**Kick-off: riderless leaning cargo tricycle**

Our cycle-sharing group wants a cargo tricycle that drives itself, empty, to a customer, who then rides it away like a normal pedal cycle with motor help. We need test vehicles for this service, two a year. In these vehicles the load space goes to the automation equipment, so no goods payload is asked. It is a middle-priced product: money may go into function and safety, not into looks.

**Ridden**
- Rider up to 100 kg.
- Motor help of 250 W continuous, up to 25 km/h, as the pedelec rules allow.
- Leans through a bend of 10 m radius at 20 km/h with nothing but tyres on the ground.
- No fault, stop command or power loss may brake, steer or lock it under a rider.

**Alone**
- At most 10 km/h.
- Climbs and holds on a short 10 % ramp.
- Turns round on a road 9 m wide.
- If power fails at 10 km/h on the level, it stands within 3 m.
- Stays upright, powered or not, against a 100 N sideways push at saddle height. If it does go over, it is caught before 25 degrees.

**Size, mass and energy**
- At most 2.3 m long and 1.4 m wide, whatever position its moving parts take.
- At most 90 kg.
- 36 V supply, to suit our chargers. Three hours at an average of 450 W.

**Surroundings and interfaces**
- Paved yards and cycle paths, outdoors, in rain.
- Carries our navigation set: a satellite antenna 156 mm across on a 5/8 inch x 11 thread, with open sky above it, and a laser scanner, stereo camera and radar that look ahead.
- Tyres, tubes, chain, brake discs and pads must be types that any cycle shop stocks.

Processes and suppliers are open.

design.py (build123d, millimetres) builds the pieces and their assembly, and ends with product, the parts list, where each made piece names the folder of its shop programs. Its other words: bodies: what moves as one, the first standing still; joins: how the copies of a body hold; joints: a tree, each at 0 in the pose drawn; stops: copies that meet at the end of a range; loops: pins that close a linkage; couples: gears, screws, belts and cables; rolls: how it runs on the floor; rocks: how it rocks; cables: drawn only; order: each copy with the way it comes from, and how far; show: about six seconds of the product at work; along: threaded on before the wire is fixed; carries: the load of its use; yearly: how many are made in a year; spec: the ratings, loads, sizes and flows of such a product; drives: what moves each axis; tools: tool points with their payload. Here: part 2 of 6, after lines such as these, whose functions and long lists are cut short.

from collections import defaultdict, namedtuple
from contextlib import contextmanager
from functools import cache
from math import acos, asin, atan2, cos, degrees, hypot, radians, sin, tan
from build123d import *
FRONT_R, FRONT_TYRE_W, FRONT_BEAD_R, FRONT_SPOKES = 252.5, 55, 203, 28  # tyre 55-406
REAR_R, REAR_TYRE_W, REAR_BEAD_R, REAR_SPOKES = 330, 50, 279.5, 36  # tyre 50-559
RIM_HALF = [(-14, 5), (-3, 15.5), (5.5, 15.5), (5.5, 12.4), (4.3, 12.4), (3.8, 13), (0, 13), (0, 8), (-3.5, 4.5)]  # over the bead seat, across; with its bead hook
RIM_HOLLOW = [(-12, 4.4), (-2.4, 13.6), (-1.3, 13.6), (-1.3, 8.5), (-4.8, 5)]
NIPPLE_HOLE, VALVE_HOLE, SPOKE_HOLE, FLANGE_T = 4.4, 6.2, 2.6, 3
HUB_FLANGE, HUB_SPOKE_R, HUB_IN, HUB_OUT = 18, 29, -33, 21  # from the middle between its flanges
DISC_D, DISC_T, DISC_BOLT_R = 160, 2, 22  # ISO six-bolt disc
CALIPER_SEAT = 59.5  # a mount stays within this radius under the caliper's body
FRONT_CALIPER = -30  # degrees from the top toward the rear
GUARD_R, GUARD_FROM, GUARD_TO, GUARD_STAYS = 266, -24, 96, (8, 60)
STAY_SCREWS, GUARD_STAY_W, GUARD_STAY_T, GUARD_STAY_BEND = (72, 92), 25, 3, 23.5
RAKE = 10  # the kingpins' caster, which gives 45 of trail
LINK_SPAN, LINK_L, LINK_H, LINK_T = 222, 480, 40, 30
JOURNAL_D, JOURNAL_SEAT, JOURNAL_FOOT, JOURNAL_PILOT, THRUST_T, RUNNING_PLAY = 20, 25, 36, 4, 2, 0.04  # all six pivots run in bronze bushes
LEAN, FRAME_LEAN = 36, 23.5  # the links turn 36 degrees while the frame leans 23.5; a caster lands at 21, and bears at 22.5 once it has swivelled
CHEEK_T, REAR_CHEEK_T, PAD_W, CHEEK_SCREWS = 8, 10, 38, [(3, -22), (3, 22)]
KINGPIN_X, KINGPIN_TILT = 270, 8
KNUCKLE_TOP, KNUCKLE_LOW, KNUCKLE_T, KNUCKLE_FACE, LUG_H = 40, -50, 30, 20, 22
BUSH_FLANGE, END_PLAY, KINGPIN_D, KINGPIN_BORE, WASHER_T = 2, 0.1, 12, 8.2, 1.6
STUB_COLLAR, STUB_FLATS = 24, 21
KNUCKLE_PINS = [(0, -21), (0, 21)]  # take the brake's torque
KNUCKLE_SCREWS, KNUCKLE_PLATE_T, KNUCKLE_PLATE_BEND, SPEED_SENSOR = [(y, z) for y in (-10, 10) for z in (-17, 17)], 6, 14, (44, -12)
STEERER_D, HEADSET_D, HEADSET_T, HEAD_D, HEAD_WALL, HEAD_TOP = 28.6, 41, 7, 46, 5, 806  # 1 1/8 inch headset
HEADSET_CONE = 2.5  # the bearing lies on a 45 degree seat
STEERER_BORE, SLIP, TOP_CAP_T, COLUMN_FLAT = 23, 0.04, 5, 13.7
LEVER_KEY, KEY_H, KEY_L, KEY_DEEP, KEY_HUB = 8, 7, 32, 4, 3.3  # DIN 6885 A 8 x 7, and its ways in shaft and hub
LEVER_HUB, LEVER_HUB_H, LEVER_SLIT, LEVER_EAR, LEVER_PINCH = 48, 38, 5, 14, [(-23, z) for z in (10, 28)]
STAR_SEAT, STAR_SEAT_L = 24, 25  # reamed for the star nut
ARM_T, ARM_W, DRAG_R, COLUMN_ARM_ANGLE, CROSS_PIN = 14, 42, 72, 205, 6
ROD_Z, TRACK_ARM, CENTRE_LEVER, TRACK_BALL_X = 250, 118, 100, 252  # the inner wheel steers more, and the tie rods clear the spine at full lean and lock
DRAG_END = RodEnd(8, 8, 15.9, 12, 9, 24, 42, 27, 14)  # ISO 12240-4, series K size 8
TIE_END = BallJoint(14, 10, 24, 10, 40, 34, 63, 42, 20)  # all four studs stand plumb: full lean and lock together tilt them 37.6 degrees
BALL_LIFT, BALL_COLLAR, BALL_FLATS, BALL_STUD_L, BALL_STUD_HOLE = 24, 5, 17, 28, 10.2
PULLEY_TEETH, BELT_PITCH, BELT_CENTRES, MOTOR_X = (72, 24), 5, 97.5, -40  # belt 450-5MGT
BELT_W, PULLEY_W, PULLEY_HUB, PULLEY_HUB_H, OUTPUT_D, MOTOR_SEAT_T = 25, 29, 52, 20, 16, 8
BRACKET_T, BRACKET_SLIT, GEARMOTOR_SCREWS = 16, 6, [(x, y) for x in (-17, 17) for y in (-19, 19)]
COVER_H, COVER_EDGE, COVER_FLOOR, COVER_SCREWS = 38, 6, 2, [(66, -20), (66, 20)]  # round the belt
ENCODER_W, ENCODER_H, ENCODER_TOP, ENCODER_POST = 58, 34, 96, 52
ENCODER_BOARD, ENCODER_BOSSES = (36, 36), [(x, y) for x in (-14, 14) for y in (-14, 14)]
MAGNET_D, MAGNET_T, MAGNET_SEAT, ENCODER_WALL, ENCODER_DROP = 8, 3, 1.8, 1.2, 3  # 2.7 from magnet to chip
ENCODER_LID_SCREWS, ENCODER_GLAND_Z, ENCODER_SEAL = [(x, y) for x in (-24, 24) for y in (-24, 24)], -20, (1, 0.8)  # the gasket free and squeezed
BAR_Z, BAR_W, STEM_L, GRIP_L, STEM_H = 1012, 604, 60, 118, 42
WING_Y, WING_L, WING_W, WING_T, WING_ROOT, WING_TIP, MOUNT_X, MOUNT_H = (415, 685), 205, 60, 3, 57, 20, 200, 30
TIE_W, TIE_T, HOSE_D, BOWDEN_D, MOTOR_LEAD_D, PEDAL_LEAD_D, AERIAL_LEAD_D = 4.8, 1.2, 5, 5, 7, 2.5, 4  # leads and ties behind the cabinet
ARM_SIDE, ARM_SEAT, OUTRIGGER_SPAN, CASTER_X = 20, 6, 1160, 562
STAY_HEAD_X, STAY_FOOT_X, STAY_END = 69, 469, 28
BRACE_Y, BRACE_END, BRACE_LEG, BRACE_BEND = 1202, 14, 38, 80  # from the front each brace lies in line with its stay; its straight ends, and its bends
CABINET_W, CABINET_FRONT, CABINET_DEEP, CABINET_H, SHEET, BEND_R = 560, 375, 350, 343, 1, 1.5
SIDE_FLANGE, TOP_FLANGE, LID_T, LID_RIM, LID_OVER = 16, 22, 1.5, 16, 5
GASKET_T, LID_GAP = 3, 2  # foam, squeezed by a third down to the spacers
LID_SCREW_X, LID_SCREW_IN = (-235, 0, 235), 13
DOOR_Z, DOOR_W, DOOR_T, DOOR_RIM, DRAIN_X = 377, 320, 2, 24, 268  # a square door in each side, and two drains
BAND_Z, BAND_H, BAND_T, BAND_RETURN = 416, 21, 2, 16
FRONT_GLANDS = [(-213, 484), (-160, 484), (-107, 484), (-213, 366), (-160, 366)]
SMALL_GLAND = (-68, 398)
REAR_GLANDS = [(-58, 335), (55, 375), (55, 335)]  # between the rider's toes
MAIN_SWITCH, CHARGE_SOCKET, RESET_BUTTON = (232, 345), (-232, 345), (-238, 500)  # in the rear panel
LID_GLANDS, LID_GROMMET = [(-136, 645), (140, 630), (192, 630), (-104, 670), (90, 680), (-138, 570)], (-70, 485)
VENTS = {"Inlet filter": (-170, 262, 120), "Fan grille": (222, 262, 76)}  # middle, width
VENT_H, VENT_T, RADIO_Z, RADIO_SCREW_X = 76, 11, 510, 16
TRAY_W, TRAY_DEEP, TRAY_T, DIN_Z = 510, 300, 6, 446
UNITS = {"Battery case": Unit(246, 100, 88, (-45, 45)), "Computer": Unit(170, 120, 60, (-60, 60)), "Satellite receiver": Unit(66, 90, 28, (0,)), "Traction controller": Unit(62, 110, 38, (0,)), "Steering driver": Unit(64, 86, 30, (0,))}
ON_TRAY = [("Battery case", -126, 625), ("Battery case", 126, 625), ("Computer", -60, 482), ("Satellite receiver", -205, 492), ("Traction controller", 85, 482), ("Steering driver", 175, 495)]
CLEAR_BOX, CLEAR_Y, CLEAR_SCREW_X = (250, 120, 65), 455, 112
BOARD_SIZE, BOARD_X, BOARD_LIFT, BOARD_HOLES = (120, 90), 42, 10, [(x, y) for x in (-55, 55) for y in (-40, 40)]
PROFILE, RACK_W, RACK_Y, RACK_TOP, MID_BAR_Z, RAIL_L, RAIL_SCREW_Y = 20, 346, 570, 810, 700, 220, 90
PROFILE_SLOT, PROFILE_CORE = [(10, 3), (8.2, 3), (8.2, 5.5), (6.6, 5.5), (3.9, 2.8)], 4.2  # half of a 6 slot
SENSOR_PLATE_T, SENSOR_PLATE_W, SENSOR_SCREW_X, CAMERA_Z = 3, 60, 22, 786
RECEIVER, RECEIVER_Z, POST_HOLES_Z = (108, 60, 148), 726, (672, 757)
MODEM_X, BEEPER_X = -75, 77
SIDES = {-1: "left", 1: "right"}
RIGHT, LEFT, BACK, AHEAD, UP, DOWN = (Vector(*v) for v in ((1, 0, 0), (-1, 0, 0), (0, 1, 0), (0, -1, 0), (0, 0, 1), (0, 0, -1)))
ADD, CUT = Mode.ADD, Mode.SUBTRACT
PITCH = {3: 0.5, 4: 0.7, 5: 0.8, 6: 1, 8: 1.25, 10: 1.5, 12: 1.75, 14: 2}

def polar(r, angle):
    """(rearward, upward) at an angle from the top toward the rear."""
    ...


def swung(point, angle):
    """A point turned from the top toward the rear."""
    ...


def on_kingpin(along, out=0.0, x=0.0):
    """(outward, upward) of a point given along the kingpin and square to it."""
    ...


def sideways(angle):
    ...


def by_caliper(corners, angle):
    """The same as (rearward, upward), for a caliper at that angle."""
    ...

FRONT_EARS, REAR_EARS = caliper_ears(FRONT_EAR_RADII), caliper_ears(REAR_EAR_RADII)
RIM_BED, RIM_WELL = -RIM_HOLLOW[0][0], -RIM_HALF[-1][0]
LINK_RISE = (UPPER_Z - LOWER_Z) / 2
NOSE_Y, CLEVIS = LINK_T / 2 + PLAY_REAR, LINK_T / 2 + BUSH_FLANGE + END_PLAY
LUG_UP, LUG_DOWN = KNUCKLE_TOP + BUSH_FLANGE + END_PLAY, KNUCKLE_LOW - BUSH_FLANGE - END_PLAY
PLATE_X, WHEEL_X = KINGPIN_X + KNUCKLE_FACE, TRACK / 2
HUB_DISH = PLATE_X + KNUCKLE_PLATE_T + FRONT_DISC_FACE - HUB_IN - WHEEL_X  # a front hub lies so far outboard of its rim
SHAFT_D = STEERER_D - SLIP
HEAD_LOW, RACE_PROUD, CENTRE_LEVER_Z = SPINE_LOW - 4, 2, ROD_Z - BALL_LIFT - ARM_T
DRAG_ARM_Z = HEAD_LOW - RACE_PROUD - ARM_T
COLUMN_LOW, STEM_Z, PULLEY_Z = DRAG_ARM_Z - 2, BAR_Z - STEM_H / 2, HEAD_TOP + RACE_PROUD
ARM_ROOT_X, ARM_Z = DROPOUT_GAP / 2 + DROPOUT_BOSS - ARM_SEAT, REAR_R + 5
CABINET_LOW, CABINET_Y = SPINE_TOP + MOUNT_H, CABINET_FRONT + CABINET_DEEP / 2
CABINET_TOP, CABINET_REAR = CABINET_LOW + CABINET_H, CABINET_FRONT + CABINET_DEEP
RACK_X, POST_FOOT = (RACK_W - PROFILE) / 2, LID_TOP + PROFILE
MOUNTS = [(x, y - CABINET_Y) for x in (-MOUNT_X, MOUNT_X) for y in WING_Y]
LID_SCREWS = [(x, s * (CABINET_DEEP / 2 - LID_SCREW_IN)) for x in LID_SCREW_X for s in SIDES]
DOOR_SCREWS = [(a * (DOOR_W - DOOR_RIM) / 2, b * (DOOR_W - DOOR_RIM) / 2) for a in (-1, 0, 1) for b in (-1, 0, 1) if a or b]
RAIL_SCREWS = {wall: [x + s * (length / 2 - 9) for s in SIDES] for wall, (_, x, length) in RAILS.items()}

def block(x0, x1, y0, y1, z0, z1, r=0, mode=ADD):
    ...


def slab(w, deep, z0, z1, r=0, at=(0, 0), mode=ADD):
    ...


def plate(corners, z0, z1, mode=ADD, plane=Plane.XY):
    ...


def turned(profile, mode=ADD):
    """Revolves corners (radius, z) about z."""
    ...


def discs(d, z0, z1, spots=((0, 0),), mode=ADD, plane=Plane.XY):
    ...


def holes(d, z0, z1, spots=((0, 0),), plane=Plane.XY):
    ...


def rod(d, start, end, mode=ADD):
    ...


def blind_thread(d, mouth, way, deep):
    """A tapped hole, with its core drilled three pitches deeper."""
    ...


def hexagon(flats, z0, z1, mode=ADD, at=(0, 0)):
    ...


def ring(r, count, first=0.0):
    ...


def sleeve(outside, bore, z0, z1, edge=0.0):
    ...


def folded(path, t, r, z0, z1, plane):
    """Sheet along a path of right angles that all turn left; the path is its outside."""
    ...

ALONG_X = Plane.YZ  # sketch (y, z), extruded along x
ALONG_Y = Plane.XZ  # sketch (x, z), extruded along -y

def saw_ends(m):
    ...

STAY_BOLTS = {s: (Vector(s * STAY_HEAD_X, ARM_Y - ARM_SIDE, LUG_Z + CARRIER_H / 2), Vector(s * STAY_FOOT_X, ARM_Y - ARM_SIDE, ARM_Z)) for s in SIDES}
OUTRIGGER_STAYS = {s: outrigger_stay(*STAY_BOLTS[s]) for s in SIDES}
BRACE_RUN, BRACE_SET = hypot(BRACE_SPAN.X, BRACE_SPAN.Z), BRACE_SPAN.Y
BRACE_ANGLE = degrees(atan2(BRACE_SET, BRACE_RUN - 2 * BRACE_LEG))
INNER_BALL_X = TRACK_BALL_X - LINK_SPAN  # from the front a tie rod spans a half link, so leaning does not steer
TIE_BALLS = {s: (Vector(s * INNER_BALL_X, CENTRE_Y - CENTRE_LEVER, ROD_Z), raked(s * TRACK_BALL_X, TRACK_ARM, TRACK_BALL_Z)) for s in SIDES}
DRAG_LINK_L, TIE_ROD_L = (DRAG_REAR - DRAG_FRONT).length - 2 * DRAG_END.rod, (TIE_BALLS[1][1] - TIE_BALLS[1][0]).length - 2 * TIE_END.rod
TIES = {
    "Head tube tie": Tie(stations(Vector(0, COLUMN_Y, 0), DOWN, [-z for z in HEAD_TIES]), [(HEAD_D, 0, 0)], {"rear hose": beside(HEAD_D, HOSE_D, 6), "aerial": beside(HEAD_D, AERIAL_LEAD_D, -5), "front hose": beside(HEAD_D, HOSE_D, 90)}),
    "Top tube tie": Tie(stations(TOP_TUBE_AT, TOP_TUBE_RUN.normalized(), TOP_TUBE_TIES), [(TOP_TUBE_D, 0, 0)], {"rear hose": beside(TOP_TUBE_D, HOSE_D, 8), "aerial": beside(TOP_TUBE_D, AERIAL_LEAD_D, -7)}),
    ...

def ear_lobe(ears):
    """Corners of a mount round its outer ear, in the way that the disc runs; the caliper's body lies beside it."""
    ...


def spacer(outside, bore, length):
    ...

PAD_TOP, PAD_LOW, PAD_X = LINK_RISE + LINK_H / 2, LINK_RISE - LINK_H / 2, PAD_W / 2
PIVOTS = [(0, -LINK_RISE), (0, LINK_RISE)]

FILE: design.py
@cache
def make_right_upright():
    """x outward from the link pins, y up from the hub, z forward: rear cheek, waist and two kingpin lugs."""
    k = KINGPIN_X - LINK_SPAN
    clear = LINK_H / 2 + 1.5
    with BuildPart() as part:
        top, low = LUG_UP + LUG_H, LUG_DOWN - LUG_H
        lugs = [(*on_kingpin(top, 13, k), 3), (*on_kingpin(LUG_UP, 13, k), 1), (*on_kingpin(LUG_UP, -21, k), 6.5), (*on_kingpin(LUG_DOWN, -21, k), 6.5), (*on_kingpin(LUG_DOWN, 13, k), 1), (*on_kingpin(low, 13, k), 3)]
        plate([(-8, LINK_RISE), (clear, LINK_RISE), on_kingpin(top, -14, k), *lugs, on_kingpin(low, -16, k), (clear, -PAD_TOP + 3), (clear, -LINK_RISE), (-8, -LINK_RISE)], -CLEVIS, CLEVIS)
        holes(2 * clear, -CLEVIS, CLEVIS, PIVOTS)
        for s in SIDES:  # room for the link's swing
            x, y = polar(clear, 180 - LEAN)
            plate([(0, s * LINK_RISE), (x, s * (LINK_RISE + y)), (x - 30, s * (LINK_RISE + y - 30 * tan(radians(LEAN)))), (-30, s * LINK_RISE)], -CLEVIS, CLEVIS, CUT)
        half = [(-8, PAD_LOW - 12, 10), (-PAD_X, PAD_LOW, 4), (-PAD_X, PAD_TOP, 4), (PAD_X + 9, PAD_TOP, 10), (PAD_X + 9, PAD_LOW + 8, 6), (PAD_X, PAD_LOW - 4, 10)]
        plate(half + [(x, -y, r) for x, y, r in half[::-1]], -CLEVIS - REAR_CHEEK_T, -CLEVIS)
        holes(12, -CLEVIS - REAR_CHEEK_T, -CLEVIS, PIVOTS)
        rod(KINGPIN_D, (*on_kingpin(top + 1, 0, k), 0), (*on_kingpin(low - 1, 0, k), 0), CUT)
        for x, y in CHEEK_SCREWS:
            blind_thread(6, (x, y, CLEVIS), DOWN, 14)
    return part.part


@cache
def make_left_upright():
    return mirror(make_right_upright(), Plane.YZ)


@cache
def make_cheek():
    """Front plate of an upright, with an eye for the brake hose."""
    with BuildPart() as part:
        pad = [(-8, PAD_LOW, 3.5), (-PAD_X, PAD_LOW, 4), (-PAD_X, PAD_TOP, 4), (PAD_X, PAD_TOP, 4), (PAD_X, PAD_LOW, 4), (11, PAD_LOW, 3.5)]
        plate(pad + [(x, -y, r) for x, y, r in pad[::-1]] + [(-8, -6, 8), (-26, 12, 8), (-8, 30, 8)], 0, CHEEK_T)
        holes(12, 0, CHEEK_T, PIVOTS)
        holes(6.6, 0, CHEEK_T, CHEEK_SCREWS + [(-13, 12)])
    return part.part


@cache
def make_knuckle():
    """x outward from the kingpin, y up from the hub."""
    half = KNUCKLE_T / 2
    with BuildPart() as part:
        plate([(*on_kingpin(KNUCKLE_TOP, -12), 1), on_kingpin(KNUCKLE_TOP, 12), (KNUCKLE_FACE, 28, 4), (KNUCKLE_FACE, -40, 4), on_kingpin(KNUCKLE_LOW, 12), (*on_kingpin(KNUCKLE_LOW, -12), 1)], -half, half)
        rod(16, (*on_kingpin(KNUCKLE_LOW), 0), (*on_kingpin(KNUCKLE_TOP), 0), CUT)
        holes(20, -20, KNUCKLE_FACE, plane=ALONG_X)
        for z, y in KNUCKLE_SCREWS:
            blind_thread(5, (KNUCKLE_FACE, y, z), LEFT, 11)
        holes(CROSS_PIN, KNUCKLE_FACE - 6.5, KNUCKLE_FACE, [(y, z) for z, y in KNUCKLE_PINS], ALONG_X)
    return part.part


KINGPIN_L, KINGPIN_R, KINGPIN_GRIP = LUG_UP - LUG_DOWN + 2 * LUG_H, (KINGPIN_D - RUNNING_PLAY) / 2, KINGPIN_D / 2 + 0.02
KINGPIN = [(KINGPIN_BORE / 2, 0), (KINGPIN_R - 0.5, 0), (KINGPIN_R, 0.5), (KINGPIN_R, KINGPIN_L - LUG_H + 1), (KINGPIN_GRIP, KINGPIN_L - LUG_H + 2), (KINGPIN_GRIP, KINGPIN_L), (KINGPIN_BORE / 2, KINGPIN_L)]


@cache
def make_kingpin():
    """A hardened tube through both lugs, pressed into the upper one."""
    with BuildPart() as part:
        turned(KINGPIN)
    return part.part


STUB_SEAT, STUB_END = WHEEL_X + HUB_DISH + HUB_IN - KINGPIN_X, WHEEL_X + HUB_DISH + HUB_OUT - KINGPIN_X - 0.5
STUB = [(0, -13), (9.4, -13), (10.02, -11.5), (10.02, KNUCKLE_FACE), (STUB_COLLAR / 2, KNUCKLE_FACE), (STUB_COLLAR / 2, KNUCKLE_FACE + 6), (10, KNUCKLE_FACE + 8), (10, STUB_SEAT), (7.495, STUB_SEAT), (7.495, STUB_END - 1), (7, STUB_END), (0, STUB_END)]


@cache
def make_stub_axle():
    """Pressed into the knuckle by the flats of its collar, which clock it."""
    with BuildPart() as part:
        turned(STUB)
        blind_thread(8, (0, 0, STUB_END), DOWN, 16)
        for s in SIDES:
            slab(4, STUB_COLLAR, KNUCKLE_FACE, STUB_SEAT, at=(s * (STUB_FLATS / 2 + 2), 0), mode=CUT)
        holes(13, -15, 15, plane=Plane(origin=(0, 0, 0), x_dir=RIGHT, z_dir=sideways(90 + KINGPIN_TILT)))
    return part.part


@cache
def make_right_knuckle_plate():
    """Carries caliper, speed sensor and mudguard stays; its bent tab is the steering arm. x rearward, y up, z outward."""
    _, arm, height = TIE_BALLS[1][1]
    t, r, tab, ball = KNUCKLE_PLATE_T, KNUCKLE_PLATE_BEND, height - BALL_LIFT - FRONT_R, TRACK_BALL_X - PLATE_X
    fore, aft = arm - 24, arm + 16
    back, up = (Vector(swung(way, -RAKE)) for way in ((1, 0), (0, 1)))  # the tab lies level on the raked axle
    across, flat = Plane(origin=(0, 0, 0), x_dir=up, z_dir=back), Plane(origin=(0, 0, 0), x_dir=back, z_dir=-up)
    with BuildPart() as part:
        caliper = by_caliper([(-33, CALIPER_SEAT, 4), *ear_lobe(FRONT_EARS), (30, 22, 20)], FRONT_CALIPER)
        stays = [(*swung((-11, 104), GUARD_STAYS[1]), 12), (*polar(57, sum(GUARD_STAYS) / 2), 14), (*swung((10, 102), GUARD_STAYS[0]), 8), (*swung((-10, 102), GUARD_STAYS[0]), 8)]
        root = [swung((fore, tab + r), -RAKE), swung((aft, tab + r), -RAKE), (*swung((aft, tab + r + 16), -RAKE), 14)]
        plate([(-18, -31, 8), (42, -31, 20), *root, *stays, *caliper], 0, t)
        plate([(tab + r, t), (tab - t, t, r + t - 0.001), (tab - t, -r), (tab, -r), (tab, 0, r - 0.001), (tab + r, 0)], fore, aft, plane=across)
        plate([(fore, -r), (aft, -r), (arm + 12, ball - 13, 10), (arm - 12, ball - 13, 10)], -tab, t - tab, plane=flat)
        holes(BALL_STUD_HOLE, -tab, t - tab, [(arm, ball)], flat)
        with BuildSketch() as eye:
            Circle(STUB_COLLAR / 2 + 0.2)
            Rectangle(STUB_FLATS + 0.4, 2 * STUB_COLLAR, mode=Mode.INTERSECT)
        extrude(eye.sketch, amount=t, mode=CUT)
        holes(5.5, 0, t, KNUCKLE_SCREWS)
        holes(CROSS_PIN, 0, t, KNUCKLE_PINS)
        holes(6.6, 0, t, by_caliper(FRONT_EARS, FRONT_CALIPER))
        holes(5, 0, t, [polar(radius, angle) for radius in STAY_SCREWS for angle in GUARD_STAYS])
        holes(8, 0, t, [SPEED_SENSOR])
    return part.part


@cache
def make_left_knuckle_plate():
    return mirror(make_right_knuckle_plate(), Plane.XY)


GUARD_STAY_FOOT, GUARD_STAY_REACH = STAY_SCREWS[0] - 8, WHEEL_X - PLATE_X - KNUCKLE_PLATE_T


@cache
def make_guard_stay():
    """x from the hub outward along a radius, z toward the wheel."""
    t = GUARD_STAY_T
    with BuildPart() as part:
        folded([(GUARD_STAY_FOOT, 0), (GUARD_R + t, 0), (GUARD_R + t, GUARD_STAY_REACH + 9)], t, GUARD_STAY_BEND, -GUARD_STAY_W / 2, GUARD_STAY_W / 2, ALONG_Y)
        holes(5.5, 0, t, [(r, 0) for r in STAY_SCREWS])
        holes(5.5, GUARD_R - 1, GUARD_R + t, [(0, GUARD_STAY_REACH)], ALONG_X)
    return part.part


# Wheels. Their z is the axle, and points outward

def flange(z, r, root):
    return [(root, z - FLANGE_T / 2), (r, z - FLANGE_T / 2), (r, z + FLANGE_T / 2), (root, z + FLANGE_T / 2)]


def spoke_holes(r, count, side):
    return ring(r, count // 2, 0 if side > 0 else 360 / count)


HUB_OUTSIDE = [(27, HUB_IN), (27, HUB_IN + 8), (19, HUB_IN + 8), *flange(-HUB_FLANGE, HUB_SPOKE_R + 4, 19), *flange(HUB_FLANGE, HUB_SPOKE_R + 4, 19), (19, HUB_OUT)]
HUB_SEAT = 31.98 / 2  # press seats for two 6002 bearings
HUB_BORE = [(HUB_SEAT + 0.5, HUB_OUT), (HUB_SEAT, HUB_OUT - 0.5), (HUB_SEAT, HUB_OUT - 9), (14, HUB_OUT - 9), (14, HUB_IN + 9), (HUB_SEAT, HUB_IN + 9), (HUB_SEAT, HUB_IN + 0.5), (HUB_SEAT + 0.5, HUB_IN)]


@cache
def make_front_hub():
    with BuildPart() as part:
        turned(HUB_OUTSIDE + HUB_BORE)
        holes(5, HUB_IN, HUB_IN + 8, ring(DISC_BOLT_R, 6))
        for s in SIDES:
            holes(SPOKE_HOLE, s * HUB_FLANGE - FLANGE_T / 2, s * HUB_FLANGE + FLANGE_T / 2, spoke_holes(HUB_SPOKE_R, FRONT_SPOKES, s))
    return part.part


HUB_SLEEVE_L = HUB_OUT - HUB_IN - 18
HUB_SLEEVE = [(7.625, 0), (9.5, 0), (9.5, 8), (13.8, 8), (13.8, 12), (9.5, 12), (9.5, HUB_SLEEVE_L), (7.625, HUB_SLEEVE_L)]


@cache
def make_hub_sleeve():
    """Its collar keeps it on the axis until the stub axle is in.."""
    with BuildPart() as part:
        turned(HUB_SLEEVE)
    return part.part


@cache
def make_hub_washer():
    return spacer(20, 8.5, 3)


def valve_angle(count):
    return 1.5 * 360 / count


def rim(bead, count):
    """Double-walled, with bead hooks; the nipples lie in its hollow."""
    with BuildPart() as part:
        for half, mode in ((RIM_HALF, ADD), (RIM_HOLLOW, CUT)):
            turned([(bead + r, z) for r, z in half] + [(bead + r, -z) for r, z in half[::-1]], mode)
        with BuildPart(mode=CUT):
            for way in map(Vector, ring(1, count)):
                rod(NIPPLE_HOLE, way * (bead - 16), way * (bead - 10))
                rod(8, way * (bead - 7), way * bead)
            way = Vector(ring(1, 1, valve_angle(count))[0])
            rod(VALVE_HOLE, way * (bead - 16), way * bead)
    return part.part


@cache
def make_front_rim():
    return rim(FRONT_BEAD_R, FRONT_SPOKES)


@cache
def make_rear_rim():
    return rim(REAR_BEAD_R, REAR_SPOKES)


# Steering

COLUMN_L, PULLEY_SCREW_Z = STEM_Z + STEM_H - 3 - COLUMN_LOW, PULLEY_W + PULLEY_HUB_H / 2 + 1
COLUMN_FLAT_Z = PULLEY_Z + PULLEY_SCREW_Z - COLUMN_LOW


@cache
def make_column():
    """With a flat for the pulley's set screw."""
    with BuildPart() as part:
        sleeve(SHAFT_D, STEERER_BORE, 0, COLUMN_L)
        holes(STAR_SEAT, COLUMN_L - STAR_SEAT_L, COLUMN_L)
        holes(CROSS_PIN, -20, 20, [(0, DRAG_ARM_Z + ARM_T / 2 - COLUMN_LOW)], ALONG_Y)
        block(-STEERER_D, -COLUMN_FLAT, -10, 10, COLUMN_FLAT_Z - 5, COLUMN_FLAT_Z + 5, mode=CUT)
    return part.part


CENTRE_SHAFT_L, KEY_Z = CENTRE_LEVER_Z + LEVER_HUB_H - 1 - COLUMN_LOW, CENTRE_LEVER_Z + 2
CENTRE_SHAFT = [(0, MAGNET_SEAT), (MAGNET_D / 2 + 0.05, MAGNET_SEAT), (MAGNET_D / 2 + 0.05, 0), (SHAFT_D / 2 - 1, 0), (SHAFT_D / 2, 1), (SHAFT_D / 2, CENTRE_SHAFT_L - 1), (SHAFT_D / 2 - 1, CENTRE_SHAFT_L), (0, CENTRE_SHAFT_L)]
KEY_FLOOR = SHAFT_D / 2 - KEY_DEEP


@cache
def make_centre_shaft():
    """With a seat for the encoder's magnet in its foot, and a keyway for the lever toward -y.."""
    with BuildPart() as part:
        turned(CENTRE_SHAFT)
        holes(CROSS_PIN, -20, 20, [(0, DRAG_ARM_Z + ARM_T / 2 - COLUMN_LOW)], ALONG_Y)
        blind_thread(6, (0, 0, CENTRE_SHAFT_L), DOWN, 16)
        with BuildSketch(ALONG_Y.offset(KEY_FLOOR)) as keyway:
            with Locations((0, KEY_Z + KEY_L / 2 - COLUMN_LOW)):
                SlotOverall(KEY_L + 0.2, LEVER_KEY, rotation=90)
        extrude(keyway.sketch, amount=KEY_H, mode=CUT)
    return part.part


@cache
def make_drag_arm():
    """On the centre shaft its straight flank meets the encoder post at either lock."""
    half = ARM_W / 2
    with BuildPart() as part:
        plate([(-50, 8, 4), (-16, -half, 16), (18, -half, 30), (DRAG_R + 11, -10, 9), (DRAG_R + 11, 10, 9), (50, half, 20), (-50, half, 4)], 0, ARM_T)
        holes(STEERER_D, 0, ARM_T)
        holes(CROSS_PIN, -30, 30, [(0, ARM_T / 2)], ALONG_Y)
        holes(8, 0, ARM_T, [(DRAG_R, 0)])
    return part.part


KEYWAY_TOP, LEVER_TAIL = STEERER_D / 2 + KEY_HUB, LEVER_PINCH[0][0] - 9


@cache
def make_centre_lever():
    """Points along its x to the two tie rods. Its slit hub slides on the key while the top cap draws the bearings together, and is then
    clamped: the clamp holds 90 N m without play, and the key 240 more.."""
    r, nose = LEVER_HUB / 2, INNER_BALL_X + 13
    hub = [(LEVER_TAIL, LEVER_EAR, 2), (-15, LEVER_EAR, 8.5), (-9, r, 6)]
    with BuildPart() as part:
        for half, h in ((hub + [(20, r, 30), (CENTRE_LEVER - 32, 17, 12), (CENTRE_LEVER - 13, nose, 12), (CENTRE_LEVER + 13, nose, 12)], ARM_T), (hub + [(r + 2, r, 20)], LEVER_HUB_H)):
            plate(half + [(x, -y, radius) for x, y, radius in half[::-1]], 0, h)
        holes(STEERER_D, 0, LEVER_HUB_H)
        block(0, KEYWAY_TOP, -LEVER_KEY / 2, LEVER_KEY / 2, 0, LEVER_HUB_H, mode=CUT)
        block(LEVER_TAIL, 0, -LEVER_SLIT / 2, LEVER_SLIT / 2, 0, LEVER_HUB_H, mode=CUT)
        holes(6.6, -r, 0, LEVER_PINCH, ALONG_Y)
        holes(6, 0, r, LEVER_PINCH, ALONG_Y)
        holes(BALL_STUD_HOLE, 0, ARM_T, [(CENTRE_LEVER, s * INNER_BALL_X) for s in SIDES])
    return part.part


TIE_RELIEF_D, TIE_RELIEF_W = 14.5, 4  # behind the left-handed thread


def thread_depth(end):
    return end.length - end.rod + 2 * PITCH[end.thread] + 2


def steering_rod(length, end):
    discs(end.rod_d, 0, length)
    blind_thread(end.thread, (0, 0, 0), UP, thread_depth(end))
    blind_thread(end.thread, (0, 0, length), DOWN, thread_depth(end))


@cache
def make_tie_rod():
    """The inner end, at z = 0, has a left-handed thread: turning the rod sets the toe."""
    with BuildPart() as part:
        steering_rod(TIE_ROD_L, TIE_END)
        holes(TIE_RELIEF_D, thread_depth(TIE_END), thread_depth(TIE_END) + TIE_RELIEF_W)
    return part.part


@cache
def make_drag_link():
    with BuildPart() as part:
        steering_rod(DRAG_LINK_L, DRAG_END)
    return part.part


BRACKET_SCREW_X, BRACKET_EAR, MOTOR_SEAT_X = -HEAD_D / 2 - 18, 15, BELT_CENTRES - 37


@cache
def make_motor_bracket():
    """A slit collar on the head tube."""
    c = BELT_CENTRES
    with BuildPart() as part:
        half = [(BRACKET_SCREW_X - 9, BRACKET_EAR, 2), (-30, BRACKET_EAR, 6), (-22, 32, 14), (c + 30, 32, 12)]
        plate(half + [(x, -y, r) for x, y, r in half[::-1]], 0, BRACKET_T)
        block(MOTOR_SEAT_X, 2 * c, -c, c, 0, BRACKET_T - MOTOR_SEAT_T, mode=CUT)  # brings the gearbox close to the belt
        holes(HEAD_D + SLIP, 0, BRACKET_T)
        block(-60, 0, -BRACKET_SLIT / 2, BRACKET_SLIT / 2, 0, BRACKET_T, mode=CUT)
        with BuildSketch():
            with Locations((c, 0)):
                SlotOverall(31, 25)
            with Locations(*[(c + x, y) for x, y in GEARMOTOR_SCREWS]):
                SlotOverall(11.6, 5.6)
        extrude(amount=BRACKET_T, mode=CUT)
        holes(4, 0, BRACKET_T, COVER_SCREWS)
        for d, y in ((9, BRACKET_EAR), (8, -BRACKET_EAR)):
            rod(d, (BRACKET_SCREW_X, 0, BRACKET_T / 2), (BRACKET_SCREW_X, y, BRACKET_T / 2), CUT)
    return part.part


def pulley_r(teeth):
    return teeth * BELT_PITCH / 6.2832 - 0.57  # 5MGT tips


def belt_run(grow, z0, z1, mode=ADD):
    """The outline round both pulleys, so much outside their tips."""
    big, small = (pulley_r(teeth) + grow for teeth in PULLEY_TEETH)
    lean = asin((big - small) / BELT_CENTRES)
    plate([(x + r * sin(lean), s * r * cos(lean)) for x, r, s in ((0, big, -1), (BELT_CENTRES, small, -1), (BELT_CENTRES, small, 1), (0, big, 1))], z0, z1, mode)
    discs(2 * big, z0, z1, mode=mode)
    discs(2 * small, z0, z1, [(BELT_CENTRES, 0)], mode)


@cache
def make_belt_cover():
    """Stands on two pillars inside the belt's loop.."""
    with BuildPart() as part:
        belt_run(6.5, COVER_EDGE, COVER_H)
        belt_run(4.5, COVER_EDGE, COVER_H - 2, CUT)
        discs(11.5, COVER_FLOOR, COVER_H, COVER_SCREWS)
        holes(4.5, 0, COVER_EDGE, COVER_SCREWS)
        holes(7.6, COVER_EDGE, COVER_H, COVER_SCREWS)
        holes(PULLEY_HUB + 3, 0, COVER_H)
    return part.part


@cache
def make_cover_floor():
    """Lies on the motor bracket, and keeps fingers from the belt.."""
    with BuildPart() as part:
        belt_run(6.5, 0, COVER_FLOOR)
        block(COVER_SCREWS[0][0] + 6.5, 2 * BELT_CENTRES, -BELT_CENTRES, BELT_CENTRES, 0, COVER_FLOOR, mode=CUT)
        holes(HEAD_D + 0.6, 0, COVER_FLOOR)
        holes(4.5, 0, COVER_FLOOR, COVER_SCREWS)
    return part.part


@cache
def make_encoder_housing():
    """Hangs under the centre shaft, open below; z = 0 is its top."""
    w, h = ENCODER_W, ENCODER_H
    with BuildPart() as part:
        slab(w, w, -h, 0, 4)
        slab(w - 5, w - 5, -h, -ENCODER_WALL, 2, mode=CUT)
        block(-20, 20, w / 2 - 1, ENCODER_POST + 10, -8, 0, 3)
        discs(9, -h, -ENCODER_WALL, ENCODER_LID_SCREWS)
        discs(6, -ENCODER_DROP, 3.5, ENCODER_BOSSES)
        holes(2.3, -h, -h + 12, ENCODER_LID_SCREWS)
        holes(1.7, -ENCODER_DROP, 2.5, ENCODER_BOSSES)
        holes(5.5, -8, 0, [(x, ENCODER_POST) for x in (-10, 10)])
        holes(12.4, -w, 0, [(0, ENCODER_GLAND_Z)], ALONG_X)
    return part.part


@cache
def make_encoder_lid():
    with BuildPart() as part:
        slab(ENCODER_W, ENCODER_W, 0, 2.5, 4)
        holes(3.3, 0, 2.5, ENCODER_LID_SCREWS)
    return part.part


@cache
def make_encoder_gasket():
    with BuildPart() as part:
        slab(ENCODER_W, ENCODER_W, 0, ENCODER_SEAL[0], 4)
        slab(ENCODER_W - 18, ENCODER_W - 18, 0, ENCODER_SEAL[0], 4, mode=CUT)
        holes(3.3, 0, ENCODER_SEAL[0], ENCODER_LID_SCREWS)
    return part.part


@cache
def make_encoder_board():
    with BuildPart() as part:
        slab(*ENCODER_BOARD, 0, 1.6)
        holes(2.7, 0, 1.6, ENCODER_BOSSES)
    return part.part


# Outriggers

@cache
def make_outrigger_arm():
    """Its x is the distance from the machine's middle."""
    with BuildPart() as part:
        block(ARM_ROOT_X, OUTRIGGER_SPAN / 2, -ARM_SIDE / 2, ARM_SIDE / 2, -ARM_SIDE / 2, ARM_SIDE / 2)
        blind_thread(8, (ARM_ROOT_X, 0, 0), RIGHT, 20)
        holes(8.4, -ARM_SIDE, ARM_SIDE, [(STAY_FOOT_X, 0)], ALONG_Y)
        holes(10, -ARM_SIDE, ARM_SIDE, [(CASTER_X, 0)])
    return part.part


@cache
def make_outrigger_stay():
    m, (head, foot) = OUTRIGGER_STAYS[1], STAY_BOLTS[1]
    with BuildPart() as part:
        block(-ARM_SIDE, m.length + ARM_SIDE, -ARM_SIDE / 2, ARM_SIDE / 2, -ARM_SIDE / 2, ARM_SIDE / 2)
        saw_ends(m)
        holes(9, -ARM_SIDE, ARM_SIDE, [(STAY_END, 0), (STAY_END + (foot - head).length, 0)])
    return part.part


@cache
def make_outrigger_brace():
    """Takes the caster's drag forward to the seat lug: 2.6 kN when a loaded caster meets an edge. Its x runs from bolt to bolt, and its y is the machine's.."""
    half = ARM_SIDE / 2
    with BuildPart() as part:
        edges = []
        for s in SIDES:
            shift = s * half * tan(radians(BRACE_ANGLE / 2))
            edge = [(-BRACE_END, s * half), (BRACE_LEG - shift, s * half, BRACE_BEND - s * half), (BRACE_RUN - BRACE_LEG - shift, BRACE_SET + s * half, BRACE_BEND + s * half), (BRACE_RUN + BRACE_END, BRACE_SET + s * half)]
            edges += edge[::-s]
        plate(edges, -half, half)
        for x, y in ((0, 0), (BRACE_RUN, BRACE_SET)):
            rod(8.4, (x, y - half, 0), (x, y + half, 0), CUT)
    return part.part


# Cabinet: folded steel, spot welded; its seams and corners are filled with seam sealer before it is coated

PANEL_W, CORNER = CABINET_W - 2 * SHEET, BEND_R + SHEET


@cache
def make_cabinet_shell():
    """Floor and sides, with mitred lips for the gasket."""
    w, h, deep = CABINET_W / 2, CABINET_H, CABINET_DEEP / 2 - CORNER
    opening, middle = DOOR_W / 2 - DOOR_RIM, DOOR_Z - CABINET_LOW
    with BuildPart() as part:
        folded([(-w + TOP_FLANGE, h), (-w, h), (-w, 0), (w, 0), (w, h), (w - TOP_FLANGE, h)], SHEET, BEND_R, -deep, deep, ALONG_Y)
        for a, b in ((a, b) for a in SIDES for b in SIDES):
            plate([(a * (w - CORNER - 1), b * deep), (a * (w - TOP_FLANGE), b * deep), (a * (w - TOP_FLANGE), b * (deep + CORNER + 1 - TOP_FLANGE))], h - SHEET, h, CUT)
        plate([(a * opening, middle + b * opening, 12) for a, b in ((-1, -1), (1, -1), (1, 1), (-1, 1))], -w, w, CUT, ALONG_X)
        holes(6.4, -w, w, [(y, middle + z) for y, z in DOOR_SCREWS], ALONG_X)
        holes(9, 0, SHEET, MOUNTS)
        holes(5, 0, SHEET, [(s * DRAIN_X, 0) for s in SIDES])
    return part.part


@cache
def make_side_door():
    """Opens the way to batteries, fuses and terminals, so that the lid and its leads stay put.."""
    with BuildPart() as part:
        slab(DOOR_W, DOOR_W, 0, DOOR_T, 8)
        holes(5.5, 0, DOOR_T, DOOR_SCREWS)
    return part.part


@cache
def make_door_gasket():
    with BuildPart() as part:
        slab(DOOR_W, DOOR_W, 0, GASKET_T, 8)
        slab(DOOR_W - 2 * DOOR_RIM, DOOR_W - 2 * DOOR_RIM, 0, GASKET_T, 12, mode=CUT)
        holes(8, 0, GASKET_T, DOOR_SCREWS)
    return part.part

def panel(wall):
    """An end of the cabinet, lying on its outer face: x is the machine's times wall, y the height over the ground."""
    low, top, w = CABINET_LOW + SHEET, CABINET_TOP, PANEL_W / 2
    folded([(-w, SIDE_FLANGE), (-w, 0), (w, 0), (w, SIDE_FLANGE)], SHEET, BEND_R, CORNER + 1 - top, -low - CORNER - 1, ALONG_Y)
    folded([(low, SIDE_FLANGE), (low, 0), (top, 0), (top, TOP_FLANGE)], SHEET, BEND_R, CORNER + 1 - w, w - CORNER - 1, ALONG_X)
    for s in SIDES:
        plate([(s * (w - CORNER - 1), CORNER + 1), (s * (w - CORNER - 1), TOP_FLANGE), (s * (w - TOP_FLANGE), TOP_FLANGE)], -top, SHEET - top, CUT, ALONG_Y)
    holes(6.4, -top, SHEET - top, [(x, LID_SCREW_IN) for x in LID_SCREW_X], ALONG_Y)
    holes(5.5, 0, SHEET, [(wall * x, DIN_Z) for x in RAIL_SCREWS[wall]])


def vent_screws(x, y, w):
    return [(x + a * (w / 2 - 7), y + b * (VENT_H / 2 - 7)) for a in SIDES for b in SIDES]


@cache
def make_front_panel():
    """Seen from inside, so its x is the machine's -x."""
    with BuildPart() as part:
        panel(-1)
        holes(16.4, 0, SHEET, [(-x, y) for x, y in FRONT_GLANDS])
        holes(12.4, 0, SHEET, [(-SMALL_GLAND[0], SMALL_GLAND[1])])
        holes(4.5, 0, SHEET, [(s * RADIO_SCREW_X, RADIO_Z) for s in SIDES])
        for x, y, w in VENTS.values():
            slab(w - 24, VENT_H - 24, 0, SHEET, 6, (-x, y), CUT)
            holes(4.5, 0, SHEET, vent_screws(-x, y, w))
    return part.part


@cache
def make_rear_panel():
    with BuildPart() as part:
        panel(1)
        holes(16.4, 0, SHEET, REAR_GLANDS + [CHARGE_SOCKET, RESET_BUTTON])
        holes(22.4, 0, SHEET, [MAIN_SWITCH])
    return part.part


@cache
def make_cabinet_band():
    w = CABINET_W / 2 + BAND_T
    with BuildPart() as part:
        folded([(-w, BAND_RETURN), (-w, 0), (w, 0), (w, BAND_RETURN)], BAND_T, CORNER, -BAND_H / 2, BAND_H / 2, ALONG_Y)
    return part.part


@cache
def make_lid():
    """Drawn upside down, so its y is the machine's -y."""
    w, deep, corner = CABINET_W / 2 + LID_OVER, CABINET_DEEP / 2 + LID_OVER, LID_T + 2
    with BuildPart() as part:
        folded([(-w, LID_RIM), (-w, 0), (w, 0), (w, LID_RIM)], LID_T, 2, corner + 0.5 - deep, deep - corner - 0.5, ALONG_Y)
        folded([(-deep, LID_RIM), (-deep, 0), (deep, 0), (deep, LID_RIM)], LID_T, 2, corner + 0.5 - w, w - corner - 0.5, ALONG_X)
        rails = [(s * RACK_X, CABINET_Y - RACK_Y + y) for s in SIDES for y in (-RAIL_SCREW_Y, 0, RAIL_SCREW_Y)]
        holes(5.5, 0, LID_T, LID_SCREWS + rails + [(s * CLEAR_SCREW_X, CABINET_Y - CLEAR_Y) for s in SIDES])
        holes(16.4, 0, LID_T, [(x, CABINET_Y - y) for x, y in LID_GLANDS])
        holes(24, 0, LID_T, [(LID_GROMMET[0], CABINET_Y - LID_GROMMET[1])])
    return part.part


@cache
def make_lid_gasket():
    with BuildPart() as part:
        slab(CABINET_W - 4, CABINET_DEEP - 4, 0, GASKET_T, 4)
        slab(CABINET_W - 2 * TOP_FLANGE, CABINET_DEEP - 2 * TOP_FLANGE, 0, GASKET_T, 4, mode=CUT)
        holes(8, 0, GASKET_T, LID_SCREWS)
    return part.part


def feet(name):
    u = UNITS[name]
    return [(x, s * (u.deep / 2 + 7)) for x in u.feet for s in SIDES]


@cache
def make_mounting_plate():
    with BuildPart() as part:
        slab(TRAY_W, TRAY_DEEP, 0, TRAY_T, 8)
        holes(9, 0, TRAY_T, MOUNTS)
        holes(4, 0, TRAY_T, [(x + a, y + b - CABINET_Y) for name, x, y in ON_TRAY for a, b in feet(name)])
    return part.part


@cache
def make_controller_board():
    with BuildPart() as part:
        slab(*BOARD_SIZE, 0, 1.6)
        holes(3.2, 0, 1.6, BOARD_HOLES)
    return part.part


# Rack: 20 x 20 slotted profile, along its own x

PROFILE_OUTLINE = [swung(p, -angle) for angle in (0, 90, 180, 270) for p in [(x, -y) for x, y in PROFILE_SLOT] + PROFILE_SLOT[::-1] + [(10, 8), (8, 10)]]


def profile(x0, x1, tapped=()):
    plate(PROFILE_OUTLINE, x0, x1, plane=ALONG_X)
    holes(PROFILE_CORE, x0, x1, plane=ALONG_X)
    for x in tapped:
        holes(5, x, x + (16 if x == x0 else -16), plane=ALONG_X)


def cross_holes(spots, upright=True):
    holes(5.5, -PROFILE, PROFILE, [(x, 0) for x in spots], Plane.XY if upright else ALONG_Y)


@cache
def make_rack_post():
    """Its x is the height over the ground."""
    with BuildPart() as part:
        profile(POST_FOOT, RACK_TOP - PROFILE, (POST_FOOT, RACK_TOP - PROFILE))
        cross_holes([MID_BAR_Z], False)
        cross_holes(POST_HOLES_Z)
    return part.part


@cache
def make_top_bar():
    with BuildPart() as part:
        profile(-RACK_W / 2, RACK_W / 2)
        cross_holes([-RACK_X, MODEM_X - 14, MODEM_X + 14, -SENSOR_SCREW_X, SENSOR_SCREW_X, RACK_X])
        cross_holes([BEEPER_X], False)
    return part.part


@cache
def make_mid_bar():
    half = RACK_W / 2 - PROFILE
    with BuildPart() as part:
        profile(-half, half, (-half, half))
        cross_holes([-SENSOR_SCREW_X, SENSOR_SCREW_X], False)
    return part.part


@cache
def make_foot_rail():
    with BuildPart() as part:
        profile(-RAIL_L / 2, RAIL_L / 2)
        cross_holes([0])
    return part.part


@cache
def make_sensor_plate():
    """Lies on its front face: y is the height over the ground, and the flange covers the top bar."""
    t, w = SENSOR_PLATE_T, SENSOR_PLATE_W
    with BuildPart() as part:
        folded([(MID_BAR_Z - 18, 0), (RACK_TOP + t, 0), (RACK_TOP + t, 30)], t, 3, -w / 2, w / 2, ALONG_X)
        holes(5.5, 0, t, [(s * SENSOR_SCREW_X, MID_BAR_Z) for s in SIDES])
        holes(3.4, 0, t, [(s * 22.5, CAMERA_Z) for s in SIDES])
        holes(14, 0, t, [(0, 745)])
        holes(5.5, -RACK_TOP - t, -RACK_TOP, [(s * SENSOR_SCREW_X, t + PROFILE / 2) for s in SIDES], ALONG_Y)
    return part.part


# Standard parts

CAP_HEAD, BUTTON_HEAD, KEY = {3: 5.5, 4: 7, 5: 8.5, 6: 10, 8: 13}, {4: 7.6, 5: 9.5, 6: 10.5, 8: 14}, {3: 2.5, 4: 3, 5: 4, 6: 5, 8: 6}
NUTS = {4: (7, 3.2, 4.4), 5: (8, 4.7, 6.2), 6: (10, 5.2, 7), 8: (13, 6.8, 9.2), 10: (16, 8.4, 11.4), 12: (18, 10.8, 14.4)}  # flats, hexagon, overall


def shank(d, length):
    return [(0, -length), (d / 2 - 0.5, -length), (d / 2, -length + 0.5), (d / 2, 0)]


@cache
def make_cap_screw(d, length):
    r = CAP_HEAD[d] / 2
    with BuildPart() as part:
        turned(shank(d, length) + [(r, 0), (r, 0.9 * d), (r - 0.1 * d, d), (0, d)])
        hexagon(KEY[d], 0.45 * d, d, CUT)
    return part.part


@cache
def make_button_screw(d, length):
    r, h = BUTTON_HEAD[d] / 2, 0.55 * d
    with BuildPart() as part:
        turned(shank(d, length) + [(r, 0), (r, 0.15 * h), (0.8 * r, 0.65 * h), (0.42 * r, h), (0, h)])
        hexagon(0.6 * d, 0.3 * h, h, CUT)
    return part.part


@cache
def make_tapping_screw(d, length):
    with BuildPart() as part:
        turned(shank(d, length) + [(0.95 * d, 0), (0.95 * d, 0.4 * d), (0.6 * d, 0.7 * d), (0, 0.7 * d)])
        for w, deep in ((d, 0.2 * d), (0.2 * d, d)):
            slab(w, deep, 0.3 * d, d, mode=CUT)
    return part.part


@cache
def make_shoulder_screw(length):
    """ISO 7379, shoulder 12, thread M10."""
    with BuildPart() as part:
        turned([(0, -length - 16), (4.4, -length - 16), (5, -length - 15.4), (5, -length), (5.98, -length), (5.98, 0), (9, 0), (9, 8), (8, 9), (0, 9)])
        hexagon(6, 4, 9, CUT)
    return part.part


@cache
def make_lock_nut(d):
    flats, h, overall = NUTS[d]
    with BuildPart() as part:
        hexagon(flats, 0, h)
        turned([(0, h), (0.47 * flats, h), (0.4 * flats, overall), (0, overall)])
        holes(d, 0, overall)
    return part.part


@cache
def make_thin_nut(d, flats, h):
    with BuildPart() as part:
        hexagon(flats, 0, h)
        holes(d, 0, h)
    return part.part


@cache
def make_clinch_nut():
    with BuildPart() as part:
        turned([(2.5, -0.9), (3.2, -0.9), (3.2, 0), (4.35, 0), (4.35, 2), (2.5, 2)])
    return part.part


@cache
def make_ring(outside, bore, h, edge=0.0):
    with BuildPart() as part:
        sleeve(outside, bore, 0, h, edge)
    return part.part


@cache
def make_pin(d, length):
    with BuildPart() as part:
        discs(d, 0, length)
    return part.part


@cache
def make_gland(d):
    flats, h = d + 3, 16 + 0.75 * (d - 4)
    with BuildPart() as part:
        hexagon(flats, 0, 3.5)
        turned([(0, -8), (d / 2, -8), (d / 2, 3.5), (0.4 * flats, 3.5), (0.4 * flats, 5.5), (0.555 * flats, 5.5), (0.555 * flats, h - 5), (0.4 * flats, h), (0, h)])
        holes(10 if d > 12 else 6.5, -8, h)
    return part.part


@cache
def make_bush(bore, seat, deep, flange_d):
    """0.04 tight in its seat."""
    r = seat / 2 + 0.02
    with BuildPart() as part:
        turned([(bore / 2, -deep), (r - 0.4, -deep), (r, 0.6 - deep), (r, 0), (flange_d / 2, 0), (flange_d / 2, BUSH_FLANGE), (bore / 2 + 0.8, BUSH_FLANGE), (bore / 2, BUSH_FLANGE - 0.8)])
    return part.part


@cache
def make_headset_cup():
    r = HEADSET_D / 2 + 0.01
    with BuildPart() as part:
        turned([(17.05, 0), (r, 0), (r, HEADSET_T - HEADSET_CONE), (HEAD_D / 2 - HEAD_WALL, HEADSET_T), (17.05, HEADSET_T)])
    return part.part


@cache
def make_headset_cone():
    """Inner ring with its split centring collar, which stands proud of the outer ring."""
    with BuildPart() as part:
        turned([(STEERER_D / 2, -RACE_PROUD), (19, -RACE_PROUD), (19, -0.05), (17, -0.05), (17, HEADSET_T), (STEERER_D / 2, HEADSET_T)])
    return part.part


@cache
def make_rod_end(end):
    """Its male shank lies along x."""
    neck = end.head / 2 + 2
    with BuildPart() as part:
        discs(end.head, -end.race / 2, end.race / 2)
        discs(min(end.race, end.thread) - 0.2, end.ball / 2 + 1, neck, plane=ALONG_X)
        discs(end.thread, neck, end.length, plane=ALONG_X)
        Sphere(end.ball / 2 + 0.03, mode=CUT)
    return part.part


@cache
def make_rod_end_ball(end):
    with BuildPart() as part:
        Sphere(end.ball / 2)
        discs(end.head, -end.wide / 2, end.wide / 2, mode=Mode.INTERSECT)
        holes(end.bore + 0.02, -end.wide, end.wide)
    return part.part


@cache
def make_ball_socket():
    """Its male shank lies along x, and its mouth looks down."""
    r, skirt, tilt = TIE_END.head / 2, TIE_END.thread / 2, radians(TIE_END.tilt)
    mouth = TIE_END.neck / 2 / cos(tilt)
    with BuildPart() as part:
        turned([(0, 0), (mouth, 0), (mouth + skirt * tan(tilt), -skirt), (r, -skirt), (r, r - 1, 9), (0, r - 1)])
        discs(TIE_END.thread - 0.2, r - 3, r + 2, plane=ALONG_X)
        discs(TIE_END.thread, r + 2, TIE_END.length, plane=ALONG_X)
        Sphere(TIE_END.ball / 2 + 0.03, mode=CUT)
    return part.part


@cache
def make_ball_stud():
    """Forged in one and hardened; its collar bears on the lever."""
    neck, top = TIE_END.neck / 2, BALL_COLLAR - BALL_LIFT
    with BuildPart() as part:
        Sphere(TIE_END.ball / 2)
        turned([(r, z - BALL_LIFT) for r, z in shank(TIE_END.stud, BALL_STUD_L)] + [(neck + 2, -BALL_LIFT), (neck + 2, top), (neck, top + 5), (neck, 0), (0, 0)])
        hexagon(BALL_FLATS, -BALL_LIFT, top)
    return part.part


@cache
def make_rubber_mount():
    with BuildPart() as part:
        turned(shank(8, 16) + [(15, 0), (15, MOUNT_H), (4, MOUNT_H), (4, MOUNT_H - 12), (0, MOUNT_H - 12)])
    return part.part


@cache
def make_spring_pin(length):
    with BuildPart() as part:
        sleeve(CROSS_PIN + 0.04, CROSS_PIN - 2.4, 0, length, 0.5)
    return part.part


@cache
def make_key():
    """DIN 6885 A; it stands along z, and z = 0 is its lower end."""
    with BuildPart() as part:
        with BuildSketch(ALONG_Y) as section:
            with Locations((0, KEY_L / 2)):
                SlotOverall(KEY_L, LEVER_KEY, rotation=90)
        extrude(section.sketch, amount=KEY_H)
    return part.part


@cache
def make_top_cap():
    with BuildPart() as part:
        turned([(3.2, 0), (17, 0), (17, TOP_CAP_T - 1), (16, TOP_CAP_T), (3.2, TOP_CAP_T)])
    return part.part


@cache
def make_star_nut():
    """Its sprung teeth bite into the column's bore"""
    r = STAR_SEAT / 2 + 0.03
    with BuildPart() as part:
        turned([(3, -12), (r - 1, -12), (r, -11), (r, -10), (5, -10), (5, -2), (r, -2), (r, 0), (3, 0)])
    return part.part


@cache
def make_crank_bolt():
    with BuildPart() as part:
        turned(shank(8, 18) + [(9, 0), (9, 2), (7, 2), (7, 7), (0, 7)])
        hexagon(8, 2, 7, CUT)
    return part.part


@cache
def make_gland_plug():
    with BuildPart() as part:
        turned([(0, -16), (4.5, -16), (5.03, -15), (5.03, 0), (6, 0), (6, 3, 1), (0, 3)])
    return part.part


@cache
def make_cable_tie(reach):
    """Round a rack member that lies along x, and round cables that stand so far above it."""
    half = PROFILE / 2
    with BuildPart() as part:
        for grow, mode in ((1, ADD), (0, CUT)):
            plate([(-half - grow, -half - grow, 1 + grow), (half + grow, -half - grow, 1 + grow), (half + grow, half + reach + grow, 8 + grow), (-half - grow, half + reach + grow, 8 + grow)], -2, 2, mode, ALONG_X)
        block(-3, 3, half + 1, half + 5, -3, 3)
    return part.part


@cache
def make_frame_tie(name):
    """Drawn tight round a member that runs along z, and round the leads on it.."""
    _, member, leads = TIES[name]
    left = min(x - d / 2 for d, x, _ in member)
    with BuildPart() as part:
        for grow, mode in ((TIE_T, ADD), (0, CUT)):
            with BuildSketch() as loop:
                with BuildLine():
                    for d, x, y in [*member, *leads.values()]:
                        CenterArc((x, y), d / 2 + grow, 0, 360)
                make_hull()
            extrude(loop.sketch, amount=TIE_W / 2, both=True, mode=mode)
        block(left - 5, left - TIE_T / 3, -3, 3, -3.5, 3.5)
    return part.part


@cache
def make_tie_mount():
    """A self-adhesive pad, with its tie and the tie's loose tail."""
    with BuildPart() as part:
        slab(19, 19, 0, 3, 2)
        discs(14, -2, 2, [(0, 9)], plane=ALONG_Y)
        holes(12, -2, 2, [(0, 9)], ALONG_Y)
        plate([(-1, 15.5), (0.5, 15.5), (9, 33), (7.5, 33)], -2, 2, plane=ALONG_Y)
    return part.part


@cache
def make_slot_nut():
    with BuildPart() as part:
        plate([(-5, 8.2), (-5, 6.3), (-2.9, 4.2), (2.9, 4.2), (5, 6.3), (5, 8.2)], -6, 6, plane=ALONG_X)
        holes(5, 0, 10)
    return part.part


@cache
def make_corner_bracket():
    with BuildPart() as part:
        plate([(0, 0), (28, 0), (28, 4.5), (4.5, 28), (0, 28)], -9, 9, plane=ALONG_X)
        block(-6, 6, 4.5, 30, 4.5, 30, mode=CUT)
        holes(5.5, 0, 4.5, [(0, 19)])
        holes(5.5, -4.5, 0, [(0, 19)], ALONG_Y)
    return part.part


@cache
def make_grommet(hole, bore, t, lip):
    """For a sheet that lies from z = 0 down to -t."""
    r = hole / 2
    with BuildPart() as part:
        turned([(bore / 2, -t - 2), (r + 3, -t - 2), (r + 3, -t), (r, -t), (r, lip), (r + 3, lip), (r + 3, lip + 2), (bore / 2, lip + 2)])
    return part.part


@cache
def make_column_plug():
    r, bore = SHAFT_D / 2, STEERER_BORE / 2
    with BuildPart() as part:
        turned([(0, -2), (r, -2, 1), (r, 0), (bore + 0.03, 0), (bore + 0.03, 5), (bore - 2, 5), (bore - 2, 0), (0, 0)])
    return part.part


# Cycle parts

@cache
def make_tyre(r, w, bead):

    def section(inset):
        half = [(bead - 0.4, 13 - inset), (bead + 5.7 + inset / 2, 13 - inset), (bead + 14 + inset / 2, w / 2 - inset, 9), (r - inset, w / 2 - inset, w / 2 - 0.5 - inset)]
        return half + [(p[0], -p[1], *p[2:]) for p in half[::-1]]

    with BuildPart() as part:
        turned(section(0))
        turned(section(4), CUT)
        for z in (-6, 6):  # tread grooves
            turned([(r - 2, z - 1), (r + 1, z - 1), (r + 1, z + 1), (r - 2, z + 1)], CUT)
    return part.part


@cache
def make_valve():
    """The inner tube's; z points from the rim's well to the hub."""
    with BuildPart() as part:
        turned([(0, -2), (4.2, -2), (4.2, 0), (3, 0), (3, 24), (2.5, 25), (2.5, 34), (0, 35)])
    return part.part


@cache
def make_spoke(bead, hub_r, z, lace, outboard):
    """A 2 mm spoke with its nipple on the x axis; its elbow lies in a flange at z, lace degrees further round."""
    bed, (way, lift) = bead - RIM_BED, (1, 2.6) if outboard else (-1, 1.25)  # an outer spoke clears the flange's edge
    hole = Vector(*ring(hub_r, 1, lace)[0], z)
    head, elbow = hole - UP * (way * FLANGE_T / 2), hole + UP * (way * (FLANGE_T / 2 + lift))
    with BuildPart() as part:
        rod(4, head, head - UP * way)
        rod(2.3, head, elbow + UP * (way * 1.1))
        rod(2, elbow, (bed - 9, 0, 0))
        discs(4, bed - 11, bed, plane=ALONG_X)
        discs(6.5, bed, bed + 2, plane=ALONG_X)
    return part.part


@cache
def make_brake_disc():
    with BuildPart() as part:
        sleeve(DISC_D, 33, 0, DISC_T)
        holes(5.3, 0, DISC_T, ring(DISC_BOLT_R, 6))
        holes(6, 0, DISC_T, ring(72, 18))
        for k in range(6):  # windows, which the speed sensor counts
            plate([(*swung(p, 60 * k), 3) for p in ((-8, 30), (10, 30), (30, 55), (6, 63), (-18, 59))], 0, DISC_T, CUT)
    return part.part
